**Driverless carrier for hospital carts**

**Who and why**
- Hospital logistics departments move meals, linen and waste in wheeled carts. Porters push them for hours.
- We want a low, driverless vehicle that drives under a cart, lifts it and takes it through corridors and lifts.
- The hospital runs the fleet and repairs it with its own technicians.

**Must fit**
- Carts in use: tunnel 650 mm wide, 370 mm high.
- Supply: 24 V.
- Dead-end corridors: it works equally well in both directions.

**Performance**
- Payload 500 kg, up to 100 mm off centre, centre of mass up to 900 mm above the floor once lifted.
- Lifting stroke 88 mm; cart wheels at least 50 mm off the floor; up or down within 12 s.
- At least 1.4 m/s, loaded, on the level.
- Ramps up to 1:12, lift sills up to 8 mm.
- Turns round within a 3 m circle.
- Half an hour of unattended charging gives 4 hours of mixed duty: driving a third of the time, half of that loaded.
- The cart must not slide in an emergency stop.

**Limits**
- Length up to 1,900 mm, for the lift cars.
- Empty mass up to 330 kg.

**Surroundings**
- Indoors, among patients and visitors. Wet-mopped floors, disinfectant wipes, laundry lint.
- ISO 3691-4 for driverless trucks.

**Upkeep**
- Drive tyre or battery changed within an hour, with hand tools and a jack.
- If it dies in a corridor, staff can set the cart down and push the vehicle away.

**Business**
- 120 vehicles a year.
- Build cost up to €20,000 each; tooling kept small, as each hospital asks for changes.

**Design reasoning**

**What the cart and the building demand**

Vehicle and cart together come to about 290 + 500 = 790 kg. Three cases size most of the machine:
- Ramp: 790 × 9.81 × 0.083 = 643 N, plus about 116 N of rolling resistance, is 760 N at the tyre.
- Lift: cart and deck, 546 kg, weigh 5.4 kN.
- Emergency stop: loaded on a slope, and empty, when it is hardest.

**Design decisions**

1. **Three wheels carry it.** One steered drive wheel stands at one end and two load wheels at the other, 900 mm apart. Two driven wheels amidships with castors at the ends would turn tighter. At the foot of a 1:12 ramp they would hang 450/12/2 = 19 mm, so they would need long loaded suspension, and two motors, gearboxes and brakes. Three wheels always touch, and one drive saves money. Steered to 90°, the vehicle pivots about its load axle; the far bumper sweeps a radius of 1.30 m.

2. **Two sprung castors guard the narrow end.** A cart 100 mm off centre puts the common mass 63 mm off. A full stop (1,200 N on 7,750 N of weight, mass about 0.64 m up) throws it 99 mm toward the single wheel, and it already lies 11 mm that way. There the triangle's edge is only 93 mm away, measured square to it. That leaves 30 mm, too little for a shove. Castors at ±252 mm, 6 mm above the floor, touch at 1.4° of heel and widen the base to 253 mm. They share the drive's axle line, so they rise with it on ramps.

3. **The traction unit fits beside its wheel.** A 750 W motor drives through 5:1 and 4:1 helical gears: 2.4 N m × 20 × 0.95 = 45.6 N m, or some 450 N at the 200 mm wheel, at 1.6 m/s. The ramp takes 76 N m of the 100 N m peak, so it climbs slower, and not for long. The iron gear case is also one fork leg. The 6 N m brake gives 1,200 N, which stops 790 kg from 1.6 m/s in 0.84 m on the level and 1.8 m down 1:12.

4. **Steering turns a standing, loaded wheel.** The wheel carries 4 kN on a 70 mm tread, so scrubbing needs about 0.6 × 4,000 × 0.07/4 = 42 N m. The 14 N m gearmotor and a 5:1 ring give 14 × 5 × 0.9 = 63 N m. A four-point slewing ring takes load and tilt in 29 mm between its two plates, and its open bore passes the cables.

5. **Four screws lift, one motor turns them.** A scissor lift would occupy the middle, where the battery belongs. Four separate actuators would need four drives kept in step. Four Tr 20 × 4 screws on one chain cannot drift apart and hold without power. The 22 N m gearmotor gives 22 × 0.9 × 0.23 × 2π/0.004 = 7 kN at 10 mm/s. Four ground posts take side loads, so the threads carry only weight.

6. **The deck is thin, because the tunnel is low.** Two 50 × 25 × 4 tubes run under the strips where the cart stands, joined by two 10 mm yokes and two cross tubes. Lowered, the strips are at 344 mm. An empty vehicle cannot brake harder than 1,200/2,845 = 0.42 g; rubber strips with a friction of about 0.6 hold the cart.

7. **A folded tub is the frame.** 5 mm steel, bent and welded with 8 mm cross beams, needs only a welding fixture. The seats of screws and posts are milled after welding, because welded seats would not hold eight columns parallel.

8. **Lithium iron phosphate, 100 Ah, 28 kg.** Lead-acid of equal energy, at about 35 Wh/kg, weighs some 69 kg and would use up the whole 330 kg. Two sprung copper shoes under the floor take 75 A and are dead until docked. They hang 20 mm up, to clear a ramp's crest, and give by 5 mm; the dock's contacts stand 22 mm high.

9. **People are protected by scanners and speed.** Each end has a scanner, a bumper switch and a stop button. The flanks are unseen, so steering switches limit speed to 0.8 m/s beyond 4° and 0.2 m/s beyond 15°. Only smooth sleeves pass through the plate under the deck, and a switch edge runs round the deck's rim.

10. **Cables that move get room.** The traction leads wind in a spiral above the slewing ring. The deck's cables hang in a loop and rise through a sleeve that moves with the deck. Power and the motors' feedback follow one side wall, most other signals the opposite one.

**How the pieces are made at 120 a year**

- Frame, panels, plates, brackets: laser-cut and bent sheet. Holes can change per order.
- Nose covers: vacuum-formed ABS, both ends from one tool. Injection moulds this size would never pay back.
- Gear case: sand-cast ductile iron with draft, its seats and gear rooms milled in one holding.
- Traction gears, layshaft and rotor shaft: turned, hobbed, case-hardened, ground.
- Lift screws steel, nuts bronze: turned.
- Deck rims and bumper rails: aluminium extrusions.
- Bought: motors, bearings, slewing ring, wheels, castors, chain, scanners, controllers, battery, buttons and lamps.

**Order of assembly**

1. Weld the frame, mill the lift seats, powder coat.
2. Fit load wheels, castors and charging shoes.
3. Build the steered drive on a bench; lower it onto two ledges.
4. Fit screws, posts and lift motor; close the chain through the floor hatches.
5. Fit electronics plate and battery.
6. Fit bumpers, scanners and panels, then most harnesses, skirts and side covers.
7. Fit the hood plate and drive lid, then the deck carrier, lids and skin; slide on the nose covers.

**Repairs in the hospital**

- Tyre: raise the deck, draw out the drive lid, steer across, jack up. Fork leg and wheel slide off the axle and drop through the floor.
- Battery: it lifts out by two handles through a 330 × 416 mm hatch, once deck skin, reader plate, lid and straps are off.
- Dead vehicle: a hex shaft behind a plug in the skirt winds the cart down. A key switch and a held button release the brake from a reserve battery.

**Check against the brief**

- Tunnel: met. 344 mm high; 629 mm wide over the edge guards. Only 10 mm a side remains, so docking must be accurate; whether sensors and steering keep within that isn't shown yet and is to be tested.
- Payload: met by calculation, 5.4 kN against 7 kN; proof load to be tested.
- Off-centre load: met by calculation, with 30 mm in hand in a straight full stop; stops in a curve to be tested.
- Stroke: met, 88 mm; the cart rises 62 mm. Time: met, 9 s.
- Speed: met, 1.6 m/s.
- Ramp: clearance met on nominal sizes, even at a sharp 1:12 foot and crest. The bumper's tip is 402 mm ahead of the axle, so the foot takes 402/12 = 34 mm; the underside is 36 mm up. A switch strip 25 mm high would hang at 24 mm and clear only about 1:17, so one of 13 mm sits on a 14 mm rail, low enough for the scanners to see over. The 2 mm left are also the limit of tyre wear where a foot is sharp. Over a sharp crest the floor sinks 450/12/2 = 19 mm; the charging shoes and the skirts' lower edge guards are 20 mm up. That leaves the shoes, at mid-length, only 1 mm: on tyres worn by more they brush a sharp crest and give. The loaded tyres' squash and the frame's tolerances come off both gaps; they have to be added up before release, and the rail, or the shoes and the dock's contacts, set higher if nothing is left. Stop fields missed: the scanners look level from at most 138 mm up and meet a 1:12 slope within 138 × 12 = 1.7 m of its foot, inside the 3 m field for straight driving. A shorter field with a lower speed has to be worked out for ramps; the scanners' four sets don't include one yet. The climb needs 76 N m against 45 N m rated, so how long a ramp it can take has to be worked out from the heating of motor, controller and leads, then tested. The buyer has yet to name the longest ramp; if that is too long, they must grow.
- Sills: 8 mm on the move, to be tested. Missed from rest: peak torque climbs only about 3 mm. So the controls must back the vehicle off half a metre and take the sill with a run, a routine still to be written, at first at 0.5 m/s: the vehicle then carries 790 × 0.5²/2 = 99 J, and lifting the drive wheel's 4 kN by 8 mm takes 32 J. The jolt takes its share, so the speed is to be settled in the same test.
- Turning: met, 2.6 m.
- Charging: to be tested. 75 A for half an hour is about 960 Wh, or 6 hours at an estimated 160 W.
- Cart grip: met on dry rubber, 0.6 against 0.42; wet strips to be tested.
- Length: met, 1,704 mm. Mass: met, about 290 kg, to be weighed.
- Supply: met, 24 V.
- Both directions: met; each end has its scanner, bumper and stop button.
- Wet floors, wipes and lint: to be tested; bellows, felt wipers and wheel roofs are there for them.
- ISO 3691-4: to be assessed.
- Tyre and battery within an hour: to be tested. Setting down and pushing a dead vehicle: provided, to be tested.
- Cost: not costed. One drive, one lift motor, folded sheet and a shared forming tool serve it.

Weaknesses: empty, the drive wheel carries 1,520 N and will skid before the brake gives its full 1,200 N; stops on wet floors, level and down 1:12, must be measured, and the scanners' stop fields and the speed set to the longest. Two lift nuts are greased with the deck low and two with it high. Missed so far: some plugs of equal size are told apart only by numbered sleeves. The front and rear trunks on the interface board, J7 and J8, are such a pair, and a swap takes one end's scanner and stop button for the other's. Where a swap could put a scanner or stop button out of action, the housings must be keyed so that only the right one fits. The sockets and board layouts for this have to be worked out before release; the model doesn't have them.

design.py (build123d, millimetres) builds the pieces and their assembly, and ends with product, the parts list, where each made piece names the folder of its shop programs. Its other words: bodies: what moves as one, the first standing still; joins: how the copies of a body hold; joints: a tree, each at 0 in the pose drawn; stops: copies that meet at the end of a range; couples: gears, screws, belts and cables; rolls: how it runs on the floor; springs: their two ends; order: each copy with the way it comes from, and how far; show: about six seconds of the product at work; along: threaded on before the wire is fixed; carries: the load of its use; yearly: how many are made in a year; spec: the ratings, loads, sizes and flows of such a product; drives: what moves each axis; tools: tool points with their payload; harnesses: wires and cables with their ends, holds and runs, cut to length. Part 1 of 5:

FILE: design.py
"""Hospital cart carrier: a two-ended tricycle that drives under a cart, lifts it with a stroke of 88 mm and carries 500 kg."""

import contextlib
import functools
import math

from build123d import *


# ---------------------------------------------------------------- outside
HALF_W, NOSE_TIP, NOSE_R, NOSE_CORNER_Y = 306, 845, 345, 615  # the hood in plan
HOOD_PLAN = (HALF_W, NOSE_TIP, NOSE_R, NOSE_CORNER_Y)
HOOD_Z0, HOOD_Z1, SHOULDER, WALL, SEAM_Y = 136, 308, 20, 4, 540
DRAFT = 1  # the hood's sides lean in
EDGE_BREAK, FINGER_HOLE = 0.3, 10.5  # on the cut edges of large sheets that a hand meets, and on their holes over this size
SLOPE, BROW_Y, BROW_R = 15.5, 592, 200  # the falling top of a nose
COVER_SCREW_X, SIDE_SCREW_YS = 266, (-500, -300, -260, 0, 260, 300, 500)  # under the deck
HOOD_PLATE, LID_T, LID_LAP = (548, 1112), 1.5, 8  # closes the body under the deck
DRIVE_LID_Y, DRIVE_LID_FLANGE = -280, (500, 12)  # ahead of this, a lid as wide as the body covers the drive
HATCHES = {"Battery lid": [(165, -208), (165, 208), (-165, 208), (-165, -208)],
           "Bay lid": [(210, 362), (210, 494), (-210, 494), (-210, 286), (10, 286)]}  # the openings' corners; the first four take the lids' screws
BLOCK_X, BLOCK_Z, BLOCK_W, BLOCK_L = 170, 268, 40, 32  # bonded inside each nose, they slide onto two dowels
COVER_POST_AT, COVER_POST_W, COVER_POST_Z = (140, 740), 25, 145  # bonded inside each nose and screwed from below
COVER_POSTS = [(side * COVER_POST_AT[0], COVER_POST_AT[1]) for side in (-1, 1)]
INSERT_HOLE = (6, 12)  # drilled for an M5 heat-set insert
STOP_AT, START_AT, RESET_AT, DISPLAY_AT = (0, 758), (88, 775), (-116, 775), (0, 652)
BUTTON_HOLE, SMALL_BUTTON_HOLE = 22.5, 16.5  # IEC 60947-5-1 panel holes
DISPLAY_SIZE, DISPLAY_SCREWS = (148, 68, 9), [(x, y) for x in (-62, 62) for y in (-22, 22)]
DISPLAY_SOCKET = (40, 20)
LAMP_Z, LAMP_L, LAMP_H, LAMP_T, LAMP_ANGLE = 183, 136, 25, 8, 44
LAMP_SCREW_ANGLES, LAMP_LEAD_ANGLE = (40, 51), 45.5
DECK_L, DECK_W, DECK_Z, DECK_RIM, DECK_BEVEL, SKIN_T = 1140, 572, 340, 26, 10, 2
RIM_SEAM_Y, RIM_SEAM = 380, 1.5  # the butt joint in each long rim
STRIP_X, STRIP_W, STRIP_L, STRIP_T, STRIP_SCREW_YS = 250, 45, 1110, 4, (-480, -240, 0, 240, 480)
WINDOW_D, WINDOW_LAP = 200, 10  # a plastic window for the tag reader, where the deck bears a printed sign
SKIRT_X, SKIRT_T, SKIRT_L, SKIRT_TOP, SKIRT_KNEE, SKIRT_LIP = 301.5, 1.5, 1304, 134, 44, (309, 28)
SKIRT_SCREWS, CLIP_Y = [(-605, 112), (-215, 62), (215, 62), (605, 112)], 150
CLIP_L, TRIM_L, TRIM_Z = 28, 72, 94  # black edge guards on the skirts' lips and ends
BUMPER_PLAN = (311, 852, 390, 655)
EDGE_Z, EDGE_H, EDGE_T, EDGE_FOOT = 43, 14, 10, (6, 8, 10)  # the rubber switch strip, and its dovetail's depth, neck and root
EDGE_RIB, EDGE_GROOVE = 5, 2.5  # the height of its two ribs, and the depth between them
RAIL_W, RAIL_H, RAIL_SCREW_INSET = 16, 14, 21
SHELF_Z, SHELF_T, SHELF_INSET, SHELF_FLANGE = 54, 4, 8, (270, 87)  # the nose carrier
SHELF_BOLTS, EDGE_LEAD_AT, EDGE_LEAD_HOLE = [(x, 73) for x in (-220, -110, 110, 220)], (85, 672), 18
PANEL_PLAN, PANEL_T, PANEL_TOP = [(294, 655), (86, 722), (73, 703)], 2, 140
PANEL_FOOT, PANEL_SCREWS = (32, 200, 18), [(42, -12), (188, -12)]  # along the panel and behind it
PANEL_TAB = (150, 195, 46)  # along the panel and in front of it, under a cover post
FITTING_HOLES = {"Ultrasonic sensor": 18.3, "Docking photocell": 12.3, "Service socket": 12.3, "Isolator": 22.3, "Release switch": 22.3}
LEFT_FITTINGS = [("Ultrasonic sensor", 67, 103), ("Ultrasonic sensor", 112, 103), ("Docking photocell", 159, 113)]
RIGHT_FITTINGS = [("Service socket", 62, 105), ("Ultrasonic sensor", 99, 103), ("Ultrasonic sensor", 137, 103)]
SWITCH_FITTINGS = [RIGHT_FITTINGS[0], ("Isolator", *RIGHT_FITTINGS[1][1:]), RIGHT_FITTINGS[2]]
RELEASE_FITTINGS = [("Release switch", *LEFT_FITTINGS[0][1:]), *LEFT_FITTINGS[1:]]
SCANNER_Y, SCANNER_Z, SCANNER_SIZE = 700, 138, (130, 124, 66)
SCANNER_SCREWS = [(x, z) for x in (-50, 50) for z in (150, 188)]
SCANNER_FEET, SCANNER_BRACKET_T = [(x, y) for x in (-50, 50) for y in (666, 684)], 5
LEVELLING_SCREWS = [(math.copysign(62, x), y) for x, y in SCANNER_FEET]  # each pushes beside a screw that pulls, to level the scan plane

# ---------------------------------------------------------------- frame
TUB_X, TUB_Y, TUB_Z0, TUB_T, TUB_R, TUB_LIP_X, TUB_LIP_Y = 290, 640, 30, 5, 6, 255, 565
TUB_Z1, FLOOR_Z, INSIDE_X = HOOD_Z1 - WALL, TUB_Z0 + TUB_T, TUB_X - TUB_T
END_T, END_TOP = 8, 286
AXLE_Y, WHEEL_R, TRACK = 450, 100, 510
CHEEK_X, CHEEK_L, CHEEK_TOP, ROOF_T, POLE_R = 213, 230, 208, 3, 38
# Two sprung castors stand on the drive's axle line, where they rise and fall with it on sills and ramps, and swivel outside the charging shoes' track.
# They touch at 1.4 degrees of heel and bottom at 3.2, and move the tipping line from 123 to 253 off the deck's middle.
CASTOR_X, CASTOR_WHEEL, CASTOR_TRAIL, CASTOR_GAP, CASTOR_TRAVEL, CASTOR_H, CASTOR_STEM = 252, (50, 36), 14, 6, 8, 70, (16, 25)
CASTOR_Z, CASTOR_ROOM, CASTOR_ROOM_Z, CASTOR_PLATE = CASTOR_GAP + CASTOR_H, 46, 66, (68, 124, 10)
CARTRIDGE_M, CARTRIDGE_THREAD, CARTRIDGE_D, CARTRIDGE_FLANGE, CARTRIDGE_TOP, CARTRIDGE_FLATS = 36, 36, 33, (44, 6), 12, (27, 9)
CASTOR_PLATE_Z, PLUNGER_L, PLUNGER_ROD = CASTOR_Z + CASTOR_TRAVEL + CARTRIDGE_FLANGE[1], 40, 12
# A castor's spring gives 270 to 510 N, so that on a 14 mm bump two thirds of the empty vehicle's 1520 N stay on the drive wheel.
CASTOR_SPRING = {"wire": 4, "outer": 25, "active_coils": 8, "free_length": 65, "fitted_length": 56}
LEDGE, LEDGE_T, LEDGE_L = 60, 10, 240
BEAM_Y0, BEAM_Y1, BEAM_Z, BEAM_T, BEAM_R = 100, 300, 85, 8, 10
SEAT_W, SEAT_CUT = 100, 1  # the seats of jacks, posts and sleeves are milled into one plane after welding
SEAT_Z = BEAM_Z - SEAT_CUT
CHAIN_HATCH, CHAIN_HATCH_Y, CHAIN_COVER_LAP = (490, 140), (BEAM_Y0 + BEAM_Y1) / 2, 20  # in the floor under each beam
ANTENNA_AT, NOSE_BOARD_Z = (225, 260), 228
SPEAKER_AT, SPEAKER_PITCH, STRAP_AT = (185, 0), 53, (0, 380)
CHARGER_AT, CHARGER_SIZE, SHOE_Y, CHARGER_SCREW_Y, SHOE_Z = (-183, 0), (58, 168, 48), 33, 72, 20
SHOE_D, SHOE_HEAD, SHOE_STEM, SPRING_POCKET = 54, 10, 12, (20, 15)
SHOE_RAMP, SHOE_RISE = 20, 7  # degrees and height of the lead-in that rides up the dock's edge
SHOE_TRAVEL = FLOOR_Z - SHOE_Z - SHOE_HEAD
BATTERY_SIZE, TRAY_T, TRAY_BOLTS = (310, 340, 200), 3, [(x, y) for x in (-100, 100) for y in (-190, 190)]
PAD, PAD_SQUEEZED = (30, 320, 4), 3.2  # rubber under each battery strap
TIE_Z, WALL_TIE_YS, LOW_TIE_Z, LOW_TIE_YS = 278, range(-530, 451, 140), 125, (-320, 120, 260)
BAR_YS, BAR_Z, BAR_DROP, BAR_TIE_XS = (420, 535), 200, 52, (-116, -96, -76, -56, 190)
SWITCH_TIE_Z, END_TIE, SHELF_TIE = 140, (125, 213), (60, 750)

# ---------------------------------------------------------------- traction
# Stations run along the axle from the wheel's middle; points across it are (forward, up) from the axle.
HELIX, MODULE_1, MODULE_2, PINION_TEETH, TEETH_1, TEETH_2 = 15, 1, 1.5, 18, 90, 72  # 5:1 and 4:1
BACKLASH = 0.06  # of the module, on each gear
CENTRES_1 = MODULE_1 * (PINION_TEETH + TEETH_1) / 2 / math.cos(math.radians(HELIX))
CENTRES_2 = MODULE_2 * (PINION_TEETH + TEETH_2) / 2 / math.cos(math.radians(HELIX))
MOTOR_AT = (0, 46)
LAY_UP = (CENTRES_2**2 - CENTRES_1**2 + MOTOR_AT[1] ** 2) / (2 * MOTOR_AT[1])
LAY_AT = (math.sqrt(CENTRES_2**2 - LAY_UP**2), LAY_UP)
DRIVE_W, FORK_GAP, FORK_TOP, LEG_T, LEG_W = 70, 40, 108, 20, 90
CASE_FLOOR, CASE_FACE, LID_FACE, LID_BOSS = 65, 99, 113, 119
CASE_ROOMS, CASE_RIM = [((0, 0), 60), (LAY_AT, 50)], 11
LID_DOWEL_HOLE, LID_SLOT, LID_SLOT_DEPTH = 4.02, 1, 9  # sliding on 4 mm dowels; the lid's second hole is so much longer than wide, toward the first
CAST_DRAFT, GREASE_HOLES, GREASE_WELL = 1.2, [(-38, -22), (88, 40)], (18, 5)
GEAR_2_AT, GEAR_2_W, GEAR_2_HUB, GEAR_1_AT, GEAR_1_W = 76, 18, 26, 92, 10
STATOR_D, ROTOR_BORE, STACK_AT, STACK_L, MOTOR_D, MOTOR_WALL, MOTOR_END = 85, 51, 121, 23, 108, 151, 163
MOTOR_PCD, BRAKE_PCD, BRAKE_L, BRAKE_HUB_AT, ENCODER_PCD, LEAD_AT = 96, 72, 42, 178, 52, 146
CASE_BOLTS, LEG_BOLTS = [(52, -5), (52, 65), (85, -5)], [(-50, -28), (-50, 28)]  # on the turntable
BEARINGS = {"6002": (15, 32, 9), "6004": (20, 42, 12), "6205": (25, 52, 15), "6805": (25, 37, 7)}
SEAL, SEAL_LEAD_IN = (30, 47, 7), (27.3, 3)  # DIN 3760: the seal, and the cone on the axle that spreads its lip
KEYS = {14: (5, 5, 3), 15: (5, 5, 3), 20: (6, 6, 3.5), 25: (8, 7, 4)}  # DIN 6885: shaft -> width, height, depth in the shaft
AXLE_KEYS, LAY_KEY, BRAKE_KEY = [(25, 0, 50), (25, 78, 22)], (20, 92.5, 12), (14, BRAKE_HUB_AT, 16)  # shaft, station, length
# Both gears are shrunk on, and their keys only back the fit up: it holds 100 N m on the layshaft and 300 on the axle, where the brake gives 30 and 120.
SHRINK = 0.03

# ---------------------------------------------------------------- steering
TABLE_Z, TABLE_R, PLATE_T = WHEEL_R + FORK_TOP, 122, 12
RING_Z, RING_H, RING_STEP, RING_BORE, RACE_D, INNER_PCD, OUTER_PCD = TABLE_Z + PLATE_T, 25, 6, 150, 196, 172, 220
RING_PILOT = (RACE_D + 0.05, 2)  # centres the ring in the bridge
BRIDGE_Z, BRIDGE_SIZE = RING_Z + RING_H + RING_STEP - RING_PILOT[1], (506, 250)
BRIDGE_BOLT_X, BRIDGE_BOLT_Y = 238, 90
DOWEL_TIGHT, DOWEL_SLIDING, DOWEL_SLOT = 5.98, 6.02, 3  # holes for 6 mm dowels; the bridge's second one is so much longer than wide
RING_MODULE, RING_TEETH, STEER_TEETH, STEER_RANGE = 2, 125, 25, 90
STEER_X = RING_MODULE * (RING_TEETH + STEER_TEETH) / 2
MOUNT_X, MOUNT_W, MOUNT_H, MOUNT_FLOOR, MOUNT_GAP = (-40, 25), 110, 43, 10, 66
MOUNT_BOLTS, STEER_PCD, STEER_PILOT = [(x, y) for x in (-26, 10) for y in (-44, 44)], 52, 40
STEER_KEY, PINION_W, PINION_Z = (14, 28, 16), 20, RING_Z + 14
LUG_ANGLE, LUG_R, LUG_W, FLAG_ANGLE, FLAG_R, FLAG_W = 56, 143, 20, 30, 150, 50
FLAG_SWITCHES = (FLAG_ANGLE - 5.5, FLAG_ANGLE + 5.5)  # both see the flag up to 4 degrees of steering, and one of them up to 15
ANGLE_PCD, ANGLE_PILOT = 46, 20
CABLE_HOLE, CABLE_HOLE_AT, MAST_SCREWS, MAST_H = 36, (36, -42), [(-10, -8), (10, -8)], 82
TABLE_TIE, BRIDGE_TIES = (88, -54), [(-120, 0), (200, 70)]
BRACKET_T, GUARD_Y, GUARD_W, GUARD_Z, GUARD_SCREWS = 3, 106, 76, 45, [(-20, 92), (20, 92)]

# ---------------------------------------------------------------- lift
STROKE, JACK_X, JACK_Y, POST_Y = 88, 207, 238, 155
LEAD, SCREW_D, SCREW_ROOT, NUT_BORE = 4, 20, 15.5, 16  # Tr 20 x 4, ISO 2904
JACK_PILOT, JACK_PCD, SEAT_PCD, SLEEVE_PCD = 52, 68, 58, 39
JACK_H, JACK_SPACER, SEAT_H, FLANGE_T, SLEEVE_D = 52, 12, 50, 10, 50
SCREW_COLLAR, SCREW_RECESS, JACK_FLOAT, SPACER_PLAY = (34, 4), 1, 0.5, 0.3
POST_D, POST_L, BUSH = 24.92, 195, (28, 30)  # the pressed bush closes to 25.01
NUT_Z, NUT_L, NUT_D, NUT_FLANGE = 168, 40, 58, 12
NUT_SINK = 2.5  # both mouths are countersunk past the thread's root, so that its ends run out without a feather edge
SCREW_Z0, THREAD_Z, SCREW_Z1 = 51, 144, NUT_Z + NUT_L + STROKE
CHAIN_PITCH, ROLLER_D, SPROCKET_TEETH, TOOTH_W, SPROCKET_L = 9.525, 6.35, 15, 5.3, 25  # 06B-1, ISO 606
SPROCKET_R, CHAIN_Z = CHAIN_PITCH / 2 / math.sin(math.pi / SPROCKET_TEETH), SCREW_Z0 + TOOTH_W / 2
JACK_KEY = (20, 14, 20)
LIFT_MOTOR_AT, IDLER_AT, LIFT_PCD, LIFT_PILOT, MOTOR_PLATE = (18, 245), (0, 164), 68, 50, (164, 80, 8)
MOTOR_SLOT_XS, SLOT_L, KEY_SLOT_W = (50, 68), 16, 11
MOTOR_SLOTS = [(side * x, 0) for side in (-1, 1) for x in MOTOR_SLOT_XS]
MOTOR_BOLTS = [(x, y + SLOT_L / 4) for x, y in MOTOR_SLOTS]  # three quarters of each slot are left to take up the chain
SLOT_WASHER = (8.4, 16, 1.6)  # ISO 7089, 300 HV: it keeps a bolt's head from sinking into the slot's edges
IDLER_HUB, IDLER_FLANGE, IDLER_PCD = 10, 8.5, 38
WORM_OFFSET, WINDER_Z, WINDER_AF, WINDER_X, PLUG_D = 45, 108, 10, (38, 301), 30  # the lift motor's hand drive is kept in by a plug in the +x skirt
WINDER_Y = LIFT_MOTOR_AT[1] + WORM_OFFSET
PLUG_AT = (WINDER_Y + SLOT_L / 4, WINDER_Z)  # in the middle of the winding shaft's travel as the chain is taken up
SWITCH_X, SWITCH_FEET = 155, [(134, JACK_Y - 10), (134, JACK_Y + 10)]
TUBE = (50, 25, 4)
TUBE_Z, YOKE_T, YOKE_Y = DECK_Z - SKIN_T - TUBE[1], 10, (122, 274)
YOKE_X, YOKE_Z, YOKE_GAP = STRIP_X - TUBE[0] / 2, TUBE_Z - 1.5, (176, 218)  # the yokes lie between the tubes, and the battery lifts out between the yokes
PINCH_H = 5  # the switch edge under the deck's rim hangs 3.5 below the tubes and the yokes' seats
CABLE_SLEEVE_AT, CABLE_SLEEVE_Z, CABLE_SLEEVE_WALL = (125, 284), (210, 319), 2
HANGER_AT, HANGER_W, HANGER_SCREWS, HANGER_TIE_Z = (CABLE_SLEEVE_AT[0] + 10, CABLE_SLEEVE_AT[1]), 14, [(0, -50), (0, -36)], -102
YOKE_TIE = (116, 246)
READER_PLATE, READER_PITCH, READER_SCREWS = (130, 480, 2), 96, [(x, y) for x in (-20, 20) for y in (-230, 230)]
READER_Z, READER_RAMP = 315, (204, 217)
CART_SENSOR_Y, CART_SENSOR_PITCH, PLATE_TIES = 185, 40, [(54, y) for y in (-130, 0, 130)]

# ---------------------------------------------------------------- electronics
RACK_Y, RACK_SIZE, BUFFER_H = 467, (400, 318, 6), 20
RACK_Z = FLOOR_Z + BUFFER_H + RACK_SIZE[2]
BUFFERS = [(x, RACK_Y + y) for x in (-185, 185) for y in (-144, 144)]
BOARD_T, STANDOFF_H = 1.6, 8
MAIN_BOARD, MAIN_BOARD_AT, MAIN_BOARD_HOLES = (110, 180), (137, 428), [(x, y) for x in (-50, 50) for y in (-85, 0, 85)]
NOSE_BOARD, NOSE_BOARD_HOLES = (200, 50), [(x, y) for x in (-95, 0, 95) for y in (-20, 20)]
# Bought units: size, and on top their terminals as (x, y, plug or number of screw terminals).
UNITS = {
    "Traction controller": ((72, 130, 45), {"supply": (0, 45, 2), "motor": (0, -48, 3), "sense": (-15, -12, "Micro-Fit 2x4"), "bus": (20, 15, "Micro-Fit 2x3")}),
    "Servo controller": ((56, 100, 35), {"supply": (10, 32, 2), "motor": (0, -35, 3), "sense": (-8, -12, "Micro-Fit 2x4"), "bus": (14, 8, "Micro-Fit 2x3")}),
    "Contactor": ((46, 60, 60), {"in": (-8, 22, 1), "out": (-8, -22, 1), "in tap": (12, 22, "M5"), "out tap": (12, -22, "M5"), "coil": (14, 0, "Micro-Fit 2x2")}),
    "Precharge resistor": ((40, 16, 16), {"ends": (0, 0, 2)}),
    "Main fuse": ((28, 60, 35), {"in": (0, 20, 1), "out": (0, -20, 1)}),
    "Fuse block": ((72, 120, 40), {"battery": (-27, -48, 1), "charge": (-9, -48, 1), "dock": (9, -48, 1), "drives": (27, -48, 1), "steering": (-20, -20, 2), "traction": (16, -20, 2),
                                   "lift": (-20, 14, 2), "logic": (16, 14, 2), "isolator": (-20, 48, 1), "contactor": (20, 48, 1)}),
    "Safety controller": ((60, 90, 70), {"io": (0, 4, "Micro-Fit 2x12"), "outputs": (10, -24, "Micro-Fit 2x6"), "brake": (-15, 30, "Micro-Fit 2x3")}),
    "Reserve supply": ((60, 60, 65), {"io": (0, 0, "Micro-Fit 2x2")}),
    "Converter": ((60, 50, 35), {"in": (-14, 10, 2), "plus": (6, -10, 1), "minus": (20, -10, 1), "dock": (-18, -14, 1)}),
    "Computer": ((66, 100, 55), {"io": (10, -30, "Micro-Fit 2x5"), "net": (-15, 25, "RJ45")}),
    "Radio": ((70, 60, 35), {"supply": (-15, -18, "Micro-Fit 2x1"), "net": (-18, 12, "RJ45"), "left": (8, 15, "SMA"), "right": (25, -10, "SMA")}),
}
RACK_UNITS = [("Traction controller", -90, 387), ("Servo controller", -160, 395), ("Servo controller", -160, 535), ("Fuse block", -90, 545),
              ("Contactor", -22, 570), ("Contactor", -22, 450), ("Contactor", -22, 355), ("Precharge resistor", -22, 510),
              ("Safety controller", 42, 367), ("Converter", 42, 461), ("Computer", 42, 562), ("Radio", 128, 575)]
FUSE_AT, RESERVE_AT, TAP_FUSE_H = (-112, 298), (112, 245), 16
FUSE_PLATE, FUSE_FEET = (80, 60, 6), [(-28, -36), (28, -36)]  # it holds the main fuse out from the motor beam, under the bay lid

# ---------------------------------------------------------------- from data sheets
LOAD_WHEEL_D = 200  # diameter over the tread
LOAD_WHEEL_W = 50  # tread width
LOAD_WHEEL_HUB = 60  # hub length over the bearings' inner rings, between the fork's cheeks
LOAD_WHEEL_BORE = 25  # bearings' bore, for the axle
LOAD_WHEEL_SEAT = 52  # bearings' outside diameter
LOAD_WHEEL_WIDE = 15  # width of one bearing
LOAD_WHEEL_BOSS = 62  # hub diameter
LOAD_WHEEL_RIM = 178  # diameter under the tread
LOAD_WHEEL_WALL = 6.8  # thickness of web, ribs and rim
LOAD_WHEEL_RIBS = 6  # ribs a side
THRUST_BORE = 25  # bore of the shaft washer
THRUST_OD = 42  # outside diameter of the housing washer
THRUST_H = 11  # height
THRUST_HB = 26  # bore of the housing washer, clear of the shaft
THRUST_R = 0.6  # smallest corner radius of the washers
THRUST_BALL = 6.35  # ball diameter
THRUST_N = 14  # balls
GREASE_NIPPLE_D = 6  # thread, major diameter
GREASE_NIPPLE_DEEP = 5.5  # length of the thread
GREASE_NIPPLE_AF = 9  # hexagon, across flats
GREASE_NIPPLE_BODY = 8  # height of the hexagon
GREASE_NIPPLE_ANGLE = 45  # the head's lean from the thread's axis
GREASE_NIPPLE_Z = 4.5  # height at which the head's axis leaves the thread's
GREASE_NIPPLE_OUT = 5  # along the head's axis to its foot
GREASE_NIPPLE_HEAD = 6.5  # diameter of the head's bead, which the coupler grips

K6, H7 = 0.01, 0.01  # journal and seat are so much over a bearing's sizes: it is pressed onto its shaft, and slides into its seat
END_PLAY = 0.3  # one seat of each gearbox shaft is so much deeper, so that the bearings aren't pinched
SEATS = {number: (outer + H7, width) for number, (_, outer, width) in BEARINGS.items()}
PITCH = {3: 0.5, 4: 0.7, 5: 0.8, 6: 1, 8: 1.25, 10: 1.5, 16: 2, CARTRIDGE_M: 1.5}
CLEAR = {3: 3.4, 4: 4.5, 5: 5.5, 6: 6.6, 8: 9, 10: 11}  # ISO 273
BASE = (Align.CENTER, Align.CENTER, Align.MIN)
TOP = (Align.CENTER, Align.CENTER, Align.MAX)


# ================================================================ features that many pieces share
def tan(angle):
    return math.tan(math.radians(angle))


def polar(r, angle, centre=(0, 0)):
    return (centre[0] + r * math.cos(math.radians(angle)), centre[1] + r * math.sin(math.radians(angle)))


def circle_of(pcd, count, start=0, centre=(0, 0)):
    return [polar(pcd / 2, start + 360 * k / count, centre) for k in range(count)]


def shifted(points, by):
    return [(x + by[0], y + by[1]) for x, y in points]


def level(z):
    return Plane.XY.offset(z)


def underside(z):
    return Plane((0, 0, z), x_dir=(1, 0, 0), z_dir=(0, 0, -1))


def block(x, y, z, mode=Mode.ADD):
    """A box between the given bounds."""
    with Locations((sum(x) / 2, sum(y) / 2, sum(z) / 2)):
        Box(abs(x[1] - x[0]), abs(y[1] - y[0]), abs(z[1] - z[0]), mode=mode)


def boss(d, z0, z1, points=((0, 0),), mode=Mode.ADD):
    with Locations(*[(x, y, z0) for x, y in points]):
        Cylinder(d / 2, z1 - z0, align=BASE, mode=mode)


def bore(d, z0, z1, points=((0, 0),)):
    boss(d, z0, z1, points, Mode.SUBTRACT)


def holes(d, points=((0, 0),), on=Plane.XY, depth=None):
    """Holes square to a plane: right through, or so deep behind it."""
    with Locations(*[on.location * Pos(x, y) for x, y in points]):
        Cylinder(d / 2, depth or 2000, align=TOP if depth else Align.CENTER, mode=Mode.SUBTRACT)


def countersinks(m, points, z):
    """Clearance holes for ISO 10642 heads."""
    holes(CLEAR[m], points)
    with Locations(*[(x, y, z) for x, y in points]):
        Cone(0.12 * m, 1.12 * m, m, align=TOP, mode=Mode.SUBTRACT)


def window(x, y, r, on=Plane.XY):
    """A through opening with round corners."""
    with BuildSketch(on, mode=Mode.PRIVATE) as opening:
        with Locations((sum(x) / 2, sum(y) / 2)):
            RectangleRounded(abs(x[1] - x[0]), abs(y[1] - y[0]), r)
    extrude(opening.sketch, 1000, both=True, mode=Mode.SUBTRACT)


def outline(points, on=Plane.XY):
    with BuildSketch(on, mode=Mode.PRIVATE) as sketch:
        with BuildLine():
            Polyline(*points, close=True)
        make_face()
    return sketch.sketch


def rounded(w, h, r, at=(0, 0), on=Plane.XY):
    with BuildSketch(on, mode=Mode.PRIVATE) as sketch:
        with Locations(at):
            RectangleRounded(w, h, r)
    return sketch.sketch


def chamfered(section):
    """The corners (radius, z) of a turned section that is given as (diameter, z) or (diameter, z, chamfer)."""
    corners, out = [Vector(p[0] / 2, p[1]) for p in section], []
    for k, (p, here) in enumerate(zip(section, corners)):
        beside = (corners[k - 1], corners[(k + 1) % len(corners)])
        out += [here + (q - here).normalized() * p[2] for q in beside] if len(p) > 2 else [here]
    return [(v.X, v.Y) for v in out]


def turned(section):
    revolve(outline(chamfered(section), Plane.XZ), Axis.Z)


def ring_section(inner, outer, length, edge=0.5):
    return [(inner, 0, edge), (outer, 0, edge), (outer, length, edge), (inner, length, edge)]


def folded(points, t, r, on=Plane.XZ):
    """The section of a bent sheet. The points run along one face, the metal lies to their left, and r is the inside radius of each bend."""
    face = [Vector(*p) for p in points]
    ways = [(b - a).normalized() for a, b in zip(face, face[1:])]
    lefts = [Vector(-w.Y, w.X) for w in ways]
    back = [p + (a + b) * (t / (1 + a.dot(b))) for p, a, b in zip(face, lefts[:1] + lefts, lefts + lefts[-1:])]
    radii = r if isinstance(r, tuple) else (r,) * (len(face) - 2)
    with BuildSketch(on, mode=Mode.PRIVATE) as sketch:
        with BuildLine():
            Polyline(*face, *back[::-1], close=True)
        make_face()
        for k, radius in enumerate(radii, 1):
            outer, inner = (face[k], back[k]) if ways[k - 1].cross(ways[k]).Z > 0 else (back[k], face[k])
            fillet(sketch.vertices().sort_by_distance(inner)[0], radius)
            fillet(sketch.vertices().sort_by_distance(outer)[0], radius + t)
    return sketch.sketch


def deburred(blank, t):
    """A sheet piece with its outline and openings broken on both faces; screw holes stay square."""
    with BuildPart() as piece:
        add(blank)
        normals = {}
        for face in piece.faces():
            for edge in face.edges():
                normals.setdefault(edge, []).append(face.normal_at(edge @ 0.5))
        square = [edge for edge, sides in normals.items() if sides[0].dot(sides[-1]) < 0.5 and abs(edge.length - t) > 0.01]
        chamfer([edge for edge in square if not edge.is_closed or 2 * edge.radius > FINGER_HOLE], EDGE_BREAK)
    return piece.part


def tangents(wheels):
    """The straight runs of a band that goes anticlockwise round (centre, radius); a wheel outside the band has a negative radius."""
    runs = []
    for (a, ra), (b, rb) in zip(wheels, wheels[1:] + wheels[:1]):
        out = math.degrees(math.atan2(b[1] - a[1], b[0] - a[0]) - math.acos((ra - rb) / math.dist(a, b)))
        runs.append((polar(ra, out, a), polar(rb, out, b)))
    return runs


def tip_d(module, teeth, helix=0):
    return module * (teeth / math.cos(math.radians(helix)) + 2)


def gear_teeth(module, teeth, middle, width, helix=0):
    """A disc with involute teeth of 20 degrees; at its middle a tooth points along +x."""
    slant = math.cos(math.radians(helix))
    pitch_r, pressure = module * teeth / slant / 2, math.atan(tan(20) / slant)
    base_r, root_r, tip_r = pitch_r * math.cos(pressure), pitch_r - 1.25 * module, pitch_r + module
    foot_r, twist = max(base_r, pitch_r - 0.95 * module), math.degrees(width * tan(helix) / pitch_r)

    def half(r):
        roll = math.acos(min(base_r / r, 1))
        return math.degrees((math.pi / 2 - BACKLASH) / teeth + math.tan(pressure) - pressure - math.tan(roll) + roll)

    flank = [(r, half(r)) for r in (foot_r, pitch_r, tip_r)]
    root = half(foot_r) + math.degrees(0.15 * module / root_r)
    edges = []
    for k in range(teeth):
        at = 360 * k / teeth - twist / 2
        up, down = [polar(r, at - a) for r, a in flank], [polar(r, at + a) for r, a in flank[::-1]]
        lines = [(polar(root_r, at - root), up[0]), (up[2], down[0]), (down[2], polar(root_r, at + root)), (polar(root_r, at + root), polar(root_r, at + 360 / teeth - root))]
        edges += [Edge.make_three_point_arc(*up), Edge.make_three_point_arc(*down), *(Edge.make_line(*ends) for ends in lines)]
    face = Face(Wire(edges)).moved(Pos(0, 0, middle - width / 2))
    add(Solid.extrude_linear_with_rotation(face, (0, 0, middle - width / 2), (0, 0, width), twist) if helix else Solid.extrude(face, (0, 0, width)))


def key_seat(d, middle, length):
    """A DIN 6885 seat in a shaft, toward +x."""
    width, height, depth = KEYS[d]
    with BuildSketch(Plane.YZ.offset(d / 2 - depth), mode=Mode.PRIVATE) as seat:
        with Locations((0, middle)):
            SlotOverall(length, width, rotation=90)
    extrude(seat.sketch, height, mode=Mode.SUBTRACT)


def keyway_top(d):
    return d / 2 + KEYS[d][1] - KEYS[d][2] + 0.3


def keyway(d):
    """A DIN 6885 keyway through a hub, toward +x; its corner radii are left off"""
    block((0, keyway_top(d)), (-KEYS[d][0] / 2, KEYS[d][0] / 2), (-300, 300), Mode.SUBTRACT)


def spanner_flats(across, z0, z1):
    for side in (-1, 1):
        block((side * across / 2, side * across), (-across, across), (z0, z1), Mode.SUBTRACT)


def ears(unit):
    """The fixing holes of a bought electrical unit."""
    w, length, _ = UNITS[unit][0]
    return [(side * (w / 2 - 8), side * (length / 2 + 5)) for side in (-1, 1)]


# ================================================================ hood, skirts and noses
def bow_corner(half, tip, r, corner_y):
    """The radius of the arcs that blend a bow into the straight sides, and the angle that they span."""
    rise = corner_y - tip + r
    radius = (r**2 - half**2 - rise**2) / (2 * (r - half))
    return radius, math.degrees(math.atan2(rise, half - radius))


def bow_line(plan, inset=0):
    half, tip, r, corner_y = plan
    radius, span = bow_corner(*plan)
    with BuildLine(mode=Mode.PRIVATE) as line:
        CenterArc((half - radius, corner_y), radius - inset, 0, span)
        CenterArc((0, tip - r), r - inset, span, 180 - 2 * span)
        CenterArc((radius - half, corner_y), radius - inset, 180 - span, span)
    return line.wire()


def bow(plan, back_y, inset, z):
    x, y, arcs = plan[0] - inset, plan[3], bow_line(plan, inset)
    with BuildSketch(level(z), mode=Mode.PRIVATE) as sketch:
        with BuildLine():
            add(arcs)
            Polyline((-x, y), (-x, back_y), (x, back_y), (x, y))
        make_face()
    return sketch.sketch


def top_z(y, inset=0):
    return HOOD_Z1 - (y - BROW_Y) * tan(SLOPE) - inset / math.cos(math.radians(SLOPE))


def on_top(x, y):
    """A place on the sloping top of the +y nose."""
    return Pos(x, y, top_z(y)) * Rot(-SLOPE, 0, 0)


def on_bow(angle):
    """A place on the nose's wall at the height of the lamps, with z outward."""
    x, y = polar(NOSE_R - (LAMP_Z - HOOD_Z0) * tan(DRAFT), angle, (0, NOSE_TIP - NOSE_R))
    return Pos(x, y, LAMP_Z) * Rot(0, 0, angle + 90) * Rot(90 - DRAFT, 0, 0)


@functools.cache
def nose_body(inset=0, beyond=0):
    """The solid nose, so far inside its skin, and run on so far past its two trimmed edges."""
    foot, top, back = HOOD_Z0 - beyond, HOOD_Z1 - inset, SEAM_Y - beyond
    brow, front = (BROW_Y - inset * tan(SLOPE / 2), top), NOSE_TIP + 20
    with BuildPart(mode=Mode.PRIVATE) as nose:
        extrude(bow(HOOD_PLAN, back - 20, inset - beyond * tan(DRAFT), foot), top - foot + 20, dir=(0, 0, 1))
        draft(nose.faces().filter_by(lambda f: abs(f.normal_at().Z) < 0.1 and f.center().Y > back), level(foot), DRAFT)
        with BuildSketch(Plane.YZ) as side:
            Polygon((back, 0), (front, 0), (front, top_z(front, inset)), brow, (back, top), align=None)
            fillet(side.vertices().sort_by_distance(brow)[0], BROW_R - inset)
        extrude(amount=HALF_W + 20, both=True, mode=Mode.INTERSECT)
        fillet(nose.edges().filter_by(lambda e: e.bounding_box().min.Z > LAMP_Z and e.bounding_box().max.Y > SEAM_Y + 1), SHOULDER - inset)
    return nose.part


NOSE_HOLES = [(on_top(*STOP_AT), BUTTON_HOLE), (on_top(*START_AT), BUTTON_HOLE), (on_top(*RESET_AT), SMALL_BUTTON_HOLE),
              *[(on_bow(a), CLEAR[4]) for angle in LAMP_SCREW_ANGLES for a in (angle, 180 - angle)],
              *[(on_bow(a), 10) for a in (LAMP_LEAD_ANGLE, 180 - LAMP_LEAD_ANGLE)]]
DISPLAY_HOLES = [(on_top(*DISPLAY_AT) * Pos(*DISPLAY_SOCKET), BUTTON_HOLE), *[(on_top(*DISPLAY_AT) * Pos(*p), CLEAR[3]) for p in DISPLAY_SCREWS]]


def make_nose_cover(drilled=NOSE_HOLES):
    with BuildPart() as cover:
        add(nose_body())
        add(nose_body(WALL, 5), mode=Mode.SUBTRACT)
        for place, d in drilled:
            with Locations(place):
                Cylinder(d / 2, 4 * WALL, mode=Mode.SUBTRACT)
    return cover.part


def make_display_cover():
    return make_nose_cover(NOSE_HOLES + DISPLAY_HOLES)


def make_side_cover():
    shoulder_x = HALF_W - (HOOD_Z1 - HOOD_Z0) * tan(DRAFT)
    with BuildPart() as cover:
        section = folded([(TUB_X + 0.5, HOOD_Z0), (HALF_W, HOOD_Z0), (shoulder_x, HOOD_Z1), (TUB_LIP_X, HOOD_Z1)], WALL, (WALL, SHOULDER - WALL))
        extrude(section, SEAM_Y - 1, both=True)
        holes(CLEAR[6], [(COVER_SCREW_X, y) for y in SIDE_SCREW_YS])  # wide, as the plastic grows with heat
    return cover.part


def column_screws(pcd, x, y):
    """Three screws round a jack or post, one of them toward the centre line."""
    return circle_of(pcd, 3, 180 if x > 0 else 0, (x, y))


def key_slots():
    """A long hexagon key reaches the motor plate's bolts through these, to tension the chain."""
    bolts, half = shifted(sorted(MOTOR_BOLTS), LIFT_MOTOR_AT), KEY_SLOT_W / 2
    for (left, y), (right, _) in (bolts[:2], bolts[2:]):
        window((left - half, right + half), (y - half, y + half), 4)


HOOD_SCREWS = [(side * COVER_SCREW_X, y) for side in (-1, 1) for y in SIDE_SCREW_YS]
COLUMNS = [(x, side * y) for side in (1, -1) for x in (-JACK_X, JACK_X) for y in (JACK_Y, POST_Y)]
SLEEVES, LID_NUTS = [*COLUMNS, CABLE_SLEEVE_AT], [p for corners in HATCHES.values() for p in corners[:4]]


def hood_sheet(front, back):
    extrude(rounded(HOOD_PLATE[0], back - front, 8, (0, (front + back) / 2)), LID_T)
    holes(CLEAR[5], [(x, y) for x, y in HOOD_SCREWS if front < y < back])


def make_hood_plate():
    """Only the smooth sleeves pass through it, so no edge of the deck shears past an edge of the body."""
    with BuildPart() as plate:
        hood_sheet(DRIVE_LID_Y, HOOD_PLATE[1] / 2)
        with BuildSketch() as hatches:
            for corners in HATCHES.values():
                Polygon(*corners, align=None)
            fillet(hatches.vertices(), 40)
        extrude(amount=LID_T, mode=Mode.SUBTRACT)
        key_slots()
        holes(SLEEVE_D + 2, SLEEVES)
        holes(6.4, LID_NUTS)  # for M5 clinch nuts
    return plate.part


def make_drive_lid():
    """No sleeve passes through it: with the deck raised, four screws free it and it is drawn out forward."""
    (width, drop), back = DRIVE_LID_FLANGE, DRIVE_LID_Y - 5
    with BuildPart() as lid:
        hood_sheet(-HOOD_PLATE[1] / 2, back)
        extrude(folded([(back, 0), (back + 2.5, 0), (back + 2.5, -drop)], LID_T, LID_T, Plane.YZ), width / 2, both=True)
    return lid.part


def hatch_lid(name):
    with BuildPart() as lid:
        with BuildSketch():
            Polygon(*HATCHES[name], align=None)
            offset(amount=LID_LAP)
        extrude(amount=LID_T)
        holes(CLEAR[5], HATCHES[name][:4])
    return lid.part


def make_battery_lid():
    return hatch_lid("Battery lid")


def make_bay_lid():
    return hatch_lid("Bay lid")


def make_cover_block():
    front = TUB_Y + BLOCK_L
    with BuildPart() as piece:
        side = outline([(0, -12), (BLOCK_L, -12), (BLOCK_L, top_z(front, WALL) - BLOCK_Z), (0, top_z(TUB_Y, WALL) - BLOCK_Z)], Plane.YZ)
        extrude(side, BLOCK_W / 2, both=True)
        holes(6.5, on=Plane.XZ)  # slides on a dowel
    return piece.part


def make_cover_post():
    half, y, (d, depth) = COVER_POST_W / 2, COVER_POST_AT[1], INSERT_HOLE
    with BuildPart() as post:
        side = outline([(-half, 0), (half, 0), *[(way * half, top_z(y + way * half, WALL) - COVER_POST_Z) for way in (1, -1)]], Plane.YZ)
        extrude(side, half, both=True)
        revolve(outline([(0, 0), (d / 2, 0), (d / 2, depth), (0, depth + 0.3 * d)], Plane.XZ), Axis.Z, mode=Mode.SUBTRACT)
    return post.part


def skirt_blank():
    with BuildPart(mode=Mode.PRIVATE) as skirt:
        extrude(folded([SKIRT_LIP, (SKIRT_X, SKIRT_KNEE), (SKIRT_X, SKIRT_TOP), (TUB_X + 0.5, SKIRT_TOP)], SKIRT_T, SKIRT_T), SKIRT_L / 2, both=True)
        holes(CLEAR[5], SKIRT_SCREWS, Plane.YZ)
    return skirt.part


def winding_skirt_blank():
    with BuildPart(mode=Mode.PRIVATE) as skirt:
        add(skirt_blank())
        holes(PLUG_D, [PLUG_AT], Plane.YZ)
    return skirt.part


def make_skirt():
    return deburred(skirt_blank(), SKIRT_T)


def make_winding_skirt():
    return deburred(winding_skirt_blank(), SKIRT_T)


def rail_screws():
    half, tip, r, corner_y = BUMPER_PLAN
    radius, _ = bow_corner(*BUMPER_PLAN)
    right = [polar(radius - RAIL_SCREW_INSET, 20, (half - radius, corner_y)), *[polar(r - RAIL_SCREW_INSET, a, (0, tip - r)) for a in (60, 80)]]
    return right + [(-x, y) for x, y in right]


def panel_face(side):
    """The outer face of a sensor panel on the +x (1) or -x (-1) side: x along it from its outer end, y forward, z up from the floor."""
    (x0, y0), (x1, y1) = PANEL_PLAN[:2]
    return Pos(side * x0, y0) * Rot(0, 0, -side * math.degrees(math.atan2(y1 - y0, x0 - x1)))


def on_panel(side, along, z):
    return panel_face(side) * Pos(-side * along, 0, z) * Rot(-90, 0, 0)


def panel_screws(side):
    return [tuple((panel_face(side) * Pos(-side * along, behind)).position)[:2] for along, behind in PANEL_SCREWS]


def sensor_panel(side, fittings):
    start, end, deep = PANEL_FOOT
    foot_top = SHELF_Z + 2 * PANEL_T + 1
    with BuildPart() as panel:
        plan = [(side * x, y) for x, y in PANEL_PLAN][::side]
        extrude(folded(plan, PANEL_T, PANEL_T, level(foot_top)), PANEL_TOP - foot_top, dir=(0, 0, 1))
        across = Plane(panel_face(side) * Pos(-side * (start + end) / 2, 0) * Plane.YZ.location)
        extrude(folded([(-deep, SHELF_Z), (0, SHELF_Z), (0, foot_top)], PANEL_T, PANEL_T, across), (end - start) / 2, both=True)
        holes(CLEAR[4], panel_screws(side))
        start, end, reach = PANEL_TAB
        across = Plane(panel_face(side) * Pos(-side * (start + end) / 2, 0) * Plane.YZ.location)
        extrude(folded([(0, PANEL_TOP), (0, COVER_POST_Z - PANEL_T), (reach, COVER_POST_Z - PANEL_T)], PANEL_T, PANEL_T, across), (end - start) / 2, both=True)
        holes(CLEAR[6], [(side * COVER_POST_AT[0], COVER_POST_AT[1])])
        for fitting, along, z in fittings:
            holes(FITTING_HOLES[fitting], on=Plane(on_panel(side, along, z)), depth=2 * PANEL_T)
    return panel.part


def make_left_panel():
    return sensor_panel(1, LEFT_FITTINGS)


def make_release_panel():
    return sensor_panel(1, RELEASE_FITTINGS)


def make_right_panel():
    return sensor_panel(-1, RIGHT_FITTINGS)


def make_switch_panel():
    return sensor_panel(-1, SWITCH_FITTINGS)


def nose_carrier_blank():
    half, top = SHELF_FLANGE
    back = BUMPER_PLAN[3] - 1
    with BuildPart(mode=Mode.PRIVATE) as carrier:
        extrude(bow(BUMPER_PLAN, back, SHELF_INSET, SHELF_Z), SHELF_T, dir=(0, 0, -1))
        extrude(folded([(TUB_Y, top), (TUB_Y, SHELF_Z - SHELF_T), (back, SHELF_Z - SHELF_T)], SHELF_T, SHELF_T, Plane.YZ), half, both=True)
        holes(CLEAR[8], SHELF_BOLTS, Plane.XZ)
        holes(4, SCANNER_FEET + panel_screws(1) + panel_screws(-1))
        holes(EDGE_LEAD_HOLE, [EDGE_LEAD_AT])
        holes(10, COVER_POSTS)  # a straight driver reaches the cover's screws through these
        countersinks(4, rail_screws(), SHELF_Z)
    return carrier.part


def make_nose_carrier():
    return deburred(nose_carrier_blank(), SHELF_T)


RAIL_SECTION = [(0, SHELF_Z - SHELF_T), (-RAIL_W, SHELF_Z - SHELF_T), (-RAIL_W, SHELF_Z - SHELF_T - RAIL_H), (0, SHELF_Z - SHELF_T - RAIL_H),
                (0, EDGE_Z - EDGE_FOOT[1] / 2), (-EDGE_FOOT[0], EDGE_Z - EDGE_FOOT[2] / 2), (-EDGE_FOOT[0], EDGE_Z + EDGE_FOOT[2] / 2), (0, EDGE_Z + EDGE_FOOT[1] / 2)]
RAIL_START = Plane((BUMPER_PLAN[0] - EDGE_T, BUMPER_PLAN[3], 0), x_dir=(1, 0, 0), z_dir=(0, -1, 0))


def make_bumper_rail():
    with BuildPart() as rail:
        sweep(outline(RAIL_SECTION, RAIL_START), bow_line(BUMPER_PLAN, EDGE_T))
        holes(4, rail_screws(), level(SHELF_Z - SHELF_T), 11)
        holes(7.5, [(0, EDGE_Z)], Plane.XZ)  # for the switch strip's lead
    return rail.part


def make_scanner_bracket():
    with BuildPart() as bracket:
        extrude(folded([(SCANNER_Y - 41, SHELF_Z), (SCANNER_Y, SHELF_Z), (SCANNER_Y, SCANNER_Z + 60)], SCANNER_BRACKET_T, SCANNER_BRACKET_T, Plane.YZ), 71, both=True)
        holes(CLEAR[4], SCANNER_FEET)
        holes(4, LEVELLING_SCREWS)
        holes(CLEAR[5], SCANNER_SCREWS, Plane.XZ)
    return bracket.part


# ================================================================ deck
RIM_T = DECK_W / 2 - STRIP_X - TUBE[0] / 2
RIM_SECTION = [(0, -DECK_RIM), (0, -DECK_BEVEL), (-DECK_BEVEL, 0), (-RIM_T, 0), (-RIM_T, -DECK_RIM)]
CARRIER_L = DECK_L - 2 * RIM_T
SKIN_SCREWS = [(x, y) for x in (-STRIP_X, STRIP_X) for y in STRIP_SCREW_YS]


def deck_rim(length, span):
    """The given span of a bevelled edge of the deck, which is mitred at the corners."""
    half = length / 2 - 0.1
    with BuildPart() as rim:
        extrude(outline(RIM_SECTION, Plane.YZ.offset(span[0])), span[1] - span[0], dir=(1, 0, 0))
        extrude(outline([(-half, 0), (0, -half), (half, 0)]), DECK_RIM, both=True, mode=Mode.INTERSECT)
    return rim.part


def make_side_rim():
    return deck_rim(DECK_L, (-DECK_L / 2, RIM_SEAM_Y - RIM_SEAM))


def make_short_rim():
    return deck_rim(DECK_L, (RIM_SEAM_Y, DECK_L / 2))


def make_end_rim():
    return deck_rim(DECK_W, (-DECK_W / 2, DECK_W / 2))


def skin_outline():
    return rounded(DECK_W - 2 * RIM_T - 0.6, CARRIER_L - 0.6, 1)


def deck_skin_blank():
    with BuildPart(mode=Mode.PRIVATE) as skin:
        extrude(skin_outline(), -SKIN_T)
        holes(WINDOW_D)
        holes(CLEAR[4], SKIN_SCREWS)
    return skin.part


def make_deck_skin():
    return deburred(deck_skin_blank(), SKIN_T)


def make_deck_strip():
    """Rubber grips the cart with a friction of 0.6, and the hardest stop is 0.4 g."""
    with BuildPart() as strip:
        extrude(rounded(STRIP_W, STRIP_L, 2), STRIP_T)
        holes(10, [(0, y) for y in STRIP_SCREW_YS])  # the heads of the skin's screws lie sunk in these
    return strip.part


def make_tag_window():
    with BuildPart() as disc:
        boss(WINDOW_D + 2 * WINDOW_LAP, -SKIN_T, 0)
        boss(WINDOW_D - 0.6, 0, SKIN_T)
    return disc.part


def carrier_tube(length, tapped=()):
    w, h, wall = TUBE
    with BuildPart() as tube:
        extrude(rounded(w, h, 1.5 * wall, on=Plane.YZ), length / 2, both=True)
        extrude(rounded(w - 2 * wall, h - 2 * wall, wall / 2, on=Plane.YZ), length / 2, both=True, mode=Mode.SUBTRACT)
        if tapped:
            holes(4, [(x, 0) for x in tapped], level(h / 2), wall)
        else:
            holes(4.5, on=underside(-h / 2), depth=wall)  # vents the closed tube for welding
    return tube.part


def make_long_tube():
    return carrier_tube(CARRIER_L, STRIP_SCREW_YS)

def make_cross_tube():
    return carrier_tube(2 * YOKE_X)


def milled_seats(z):
    for x in (-JACK_X, JACK_X):
        block((x - SEAT_W / 2, x + SEAT_W / 2), (BEAM_Y0, BEAM_Y1), (z, z + SEAT_CUT), Mode.SUBTRACT)


def yoke_blank():
    with BuildPart(mode=Mode.PRIVATE) as yoke:
        with BuildSketch() as plan:
            with Locations((0, sum(YOKE_Y) / 2)):
                Rectangle(2 * YOKE_X, YOKE_Y[1] - YOKE_Y[0])
            Rectangle(2 * YOKE_GAP[0], 2 * YOKE_GAP[1], mode=Mode.SUBTRACT)
            fillet(plan.vertices(), 8)
        extrude(amount=YOKE_T)
        holes(SLEEVE_D, [CABLE_SLEEVE_AT])
        holes(CLEAR[5], [p for column in COLUMNS[:4] for p in column_screws(SLEEVE_PCD, *column)])
        holes(4, [p for p in READER_SCREWS if p[1] > 0] + shifted(HANGER_SCREWS, HANGER_AT))
        key_slots()
    return yoke.part


def make_lift_yoke():
    with BuildPart() as yoke:
        add(yoke_blank())
        milled_seats(0)
    return yoke.part


def make_cable_sleeve():
    """It takes the deck's cables through the hood plate; its outside is smooth, for the wiper."""
    return ring(SLEEVE_D - 2 * CABLE_SLEEVE_WALL, SLEEVE_D, CABLE_SLEEVE_Z[1] - CABLE_SLEEVE_Z[0])


def make_cable_hanger():
    """It hangs inside the cable sleeve, and the tie of the deck's cables lies in its notch."""
    with BuildPart() as hanger:
        section = folded([(HANGER_SCREWS[0][1] - 8, 0), (-BRACKET_T / 2, 0), (-BRACKET_T / 2, HANGER_TIE_Z - 8)], BRACKET_T, BRACKET_T, Plane.YZ)
        extrude(section, HANGER_W / 2, both=True)
        holes(CLEAR[4], HANGER_SCREWS)
        window((HANGER_W / 2 - 3, HANGER_W), (HANGER_TIE_Z - 2.5, HANGER_TIE_Z + 2.5), 1, Plane.XZ)
    return hanger.part


def make_reader_plate():
    w, length, t = READER_PLATE
    rise = YOKE_Z + YOKE_T - READER_Z
    half = [(READER_RAMP[0], 0), (READER_RAMP[1], rise), (length / 2, rise)]
    with BuildPart() as plate:
        extrude(folded([(-y, z) for y, z in half[::-1]] + half, t, t, Plane.YZ), w / 2, both=True)
        holes(CLEAR[4], READER_SCREWS)
        holes(4, circle_of(READER_PITCH, 2, 90) + [p for y in (-CART_SENSOR_Y, CART_SENSOR_Y) for p in circle_of(CART_SENSOR_PITCH, 2, 0, (0, y))])
    return plate.part


# ================================================================ frame
SPEAKER_SCREWS = circle_of(SPEAKER_PITCH * math.sqrt(2), 4, 45)
CHARGER_SCREWS = [(0, -CHARGER_SCREW_Y), (0, CHARGER_SCREW_Y)]
SHOES = [(0, -SHOE_Y), (0, SHOE_Y)]
FUSE_SCREWS, RESERVE_SCREWS = [[(-y, x) for x, y in ears(unit)] for unit in ("Main fuse", "Reserve supply")]
CHAIN_COVER_SCREWS = [(x, CHAIN_HATCH_Y + side * (CHAIN_HATCH[1] + CHAIN_COVER_LAP) / 2) for x in (-250, 0, 250) for side in (-1, 1)]


def tub_blank():
    with BuildPart(mode=Mode.PRIVATE) as tub:
        half = [(TUB_X, TUB_Z0), (TUB_X, TUB_Z1), (TUB_LIP_X, TUB_Z1)]
        extrude(folded([(-x, z) for x, z in half[::-1]] + half, TUB_T, TUB_R), TUB_Y, both=True)
        for side in (-1, 1):
            block((-TUB_X, TUB_X), (side * TUB_LIP_Y, side * TUB_Y), (END_TOP - 6, TUB_Z1), Mode.SUBTRACT)  # under the falling nose
            block((side * (CHEEK_X + TUB_T), side * TUB_X), (AXLE_Y - 103, AXLE_Y + 103), (0, FLOOR_Z + 15), Mode.SUBTRACT)  # load wheel
            extrude(rounded(*CHAIN_HATCH, 15, (0, side * CHAIN_HATCH_Y)), FLOOR_Z, mode=Mode.SUBTRACT)  # the chain is laid on, closed and oiled through these
            block((side * (CASTOR_X - CASTOR_ROOM), side * TUB_X), (-AXLE_Y - CASTOR_ROOM, CASTOR_ROOM - AXLE_Y), (0, CASTOR_ROOM_Z), Mode.SUBTRACT)
        holes(260, [(0, -AXLE_Y)])  # drive wheel
        window((-WHEEL_R - 8, WHEEL_R + 8), (-AXLE_Y, -BEAM_Y1 - 12), 8)  # steered across, the wheel slides off its axle and drops out here
        holes(5, [(x, side * y) for x, y in CHAIN_COVER_SCREWS for side in (-1, 1)])
        holes(SHOE_D + 3, shifted(SHOES, CHARGER_AT))
        holes(11, shifted([(0, 0), *circle_of(36, 6)], SPEAKER_AT))
        holes(4, shifted(SPEAKER_SCREWS, SPEAKER_AT))
        holes(5, shifted(CHARGER_SCREWS, CHARGER_AT) + BUFFERS + [STRAP_AT])
        holes(5, HOOD_SCREWS, level(TUB_Z1), TUB_T)
        holes(5, SKIRT_SCREWS, Plane.YZ)
        holes(25.3, [(AXLE_Y, WHEEL_R)], Plane.YZ)
        extrude(rounded(SLOT_L + 12, 12, 5, PLUG_AT, Plane.YZ), TUB_X, mode=Mode.SUBTRACT)  # the winding shaft moves with the motor plate
    return tub.part


def make_tub():
    return deburred(tub_blank(), TUB_T)


def chain_cover_outline():
    return rounded(*[size + 2 * CHAIN_COVER_LAP for size in CHAIN_HATCH], 8, (0, CHAIN_HATCH_Y))


def chain_cover_blank():
    with BuildPart(mode=Mode.PRIVATE) as cover:
        extrude(chain_cover_outline(), LID_T)
        holes(CLEAR[5], CHAIN_COVER_SCREWS)
    return cover.part


def make_chain_cover():
    return deburred(chain_cover_blank(), LID_T)


def make_castor_plate():
    """An arch over the castor, welded to the floor and the side wall."""
    width, span, t = CASTOR_PLATE
    top = CASTOR_PLATE_Z + t
    with BuildPart() as plate:
        extrude(folded([(span / 2, FLOOR_Z), (span / 2, top), (-span / 2, top), (-span / 2, FLOOR_Z)], t, 1.2 * t, Plane.YZ.offset(INSIDE_X)), width, dir=(-1, 0, 0))
        clear_tub_corners()
        holes(CARTRIDGE_M, [(CASTOR_X, 0)])
    return plate.part


SPRING_SEAT = PLUNGER_L - CASTOR_TRAVEL + CASTOR_SPRING["fitted_length"]
CARTRIDGE_L, CARTRIDGE_RELIEF, SPRING_BORE, ROD_BORE = SPRING_SEAT + CARTRIDGE_TOP, CARTRIDGE_FLANGE[1] + 3, CASTOR_SPRING["outer"] + 1, PLUNGER_ROD + 1
CASTOR_CARTRIDGE = [(BUSH[0], 0, 0.5), (CARTRIDGE_FLANGE[0], 0, 0.5), CARTRIDGE_FLANGE, (CARTRIDGE_D, CARTRIDGE_FLANGE[1]), (CARTRIDGE_D, CARTRIDGE_RELIEF),
                    (CARTRIDGE_M, CARTRIDGE_RELIEF), (CARTRIDGE_M, CARTRIDGE_THREAD, 1), (CARTRIDGE_D, CARTRIDGE_THREAD), (CARTRIDGE_D, CARTRIDGE_L, 1),
                    (ROD_BORE, CARTRIDGE_L), (ROD_BORE, SPRING_SEAT), (SPRING_BORE, SPRING_SEAT), (SPRING_BORE, BUSH[1] + 1), (BUSH[0], BUSH[1] + 1)]
ROD_END, STEM_TAP_DEPTH = CASTOR_TRAVEL + CARTRIDGE_L, CASTOR_STEM[1] + 7
CASTOR_PLUNGER = [(0, 0), (POST_D, 0, 0.5), (POST_D, PLUNGER_L, 0.5), (PLUNGER_ROD, PLUNGER_L), (PLUNGER_ROD, ROD_END, 0.5), (0, ROD_END)]


def make_castor_cartridge():
    across, height = CARTRIDGE_FLATS
    with BuildPart() as cartridge:
        turned(CASTOR_CARTRIDGE)
        spanner_flats(across, CARTRIDGE_L - height, CARTRIDGE_L)
    return cartridge.part


def make_castor_plunger():
    with BuildPart() as plunger:
        turned(CASTOR_PLUNGER)
        holes(CASTOR_STEM[0], on=underside(0), depth=STEM_TAP_DEPTH)
        holes(6, on=level(ROD_END), depth=END_TAP_DEPTH)
        holes(5, [(0, PLUNGER_L + 10)], Plane.YZ)  # a tommy bar holds it while the castor is tightened
    return plunger.part


def coil_spring(spring):
    return ring(spring["outer"] - 2 * spring["wire"], spring["outer"], spring["fitted_length"])


def make_castor_spring():
    return coil_spring(CASTOR_SPRING)


def clear_tub_corners():
    for side in (-1, 1):
        corner = outline([(side * INSIDE_X, FLOOR_Z), (side * (INSIDE_X - 8), FLOOR_Z), (side * INSIDE_X, FLOOR_Z + 8)], Plane.XZ)
        extrude(corner, TUB_Y, both=True, mode=Mode.SUBTRACT)


def make_end_wall():
    with BuildPart() as wall:
        extrude(rounded(2 * INSIDE_X, END_TOP - FLOOR_Z, TUB_R + 1, (0, (END_TOP + FLOOR_Z) / 2), Plane.XZ), END_T)
        window((-130, 130), (96, 196), 10, Plane.XZ)  # the traction motor's tail swings through here
        for side in (-1, 1):
            window((side * 146, side * 262), (88, 240), 10, Plane.XZ)
            holes(DOWEL_TIGHT, [(side * BLOCK_X, BLOCK_Z)], Plane.XZ)
            holes(12.3, [(side * ANTENNA_AT[0], ANTENNA_AT[1])], Plane.XZ)
        holes(8, SHELF_BOLTS, Plane.XZ)
        holes(3, shifted(NOSE_BOARD_HOLES, (0, NOSE_BOARD_Z)), Plane.XZ)
    return wall.part
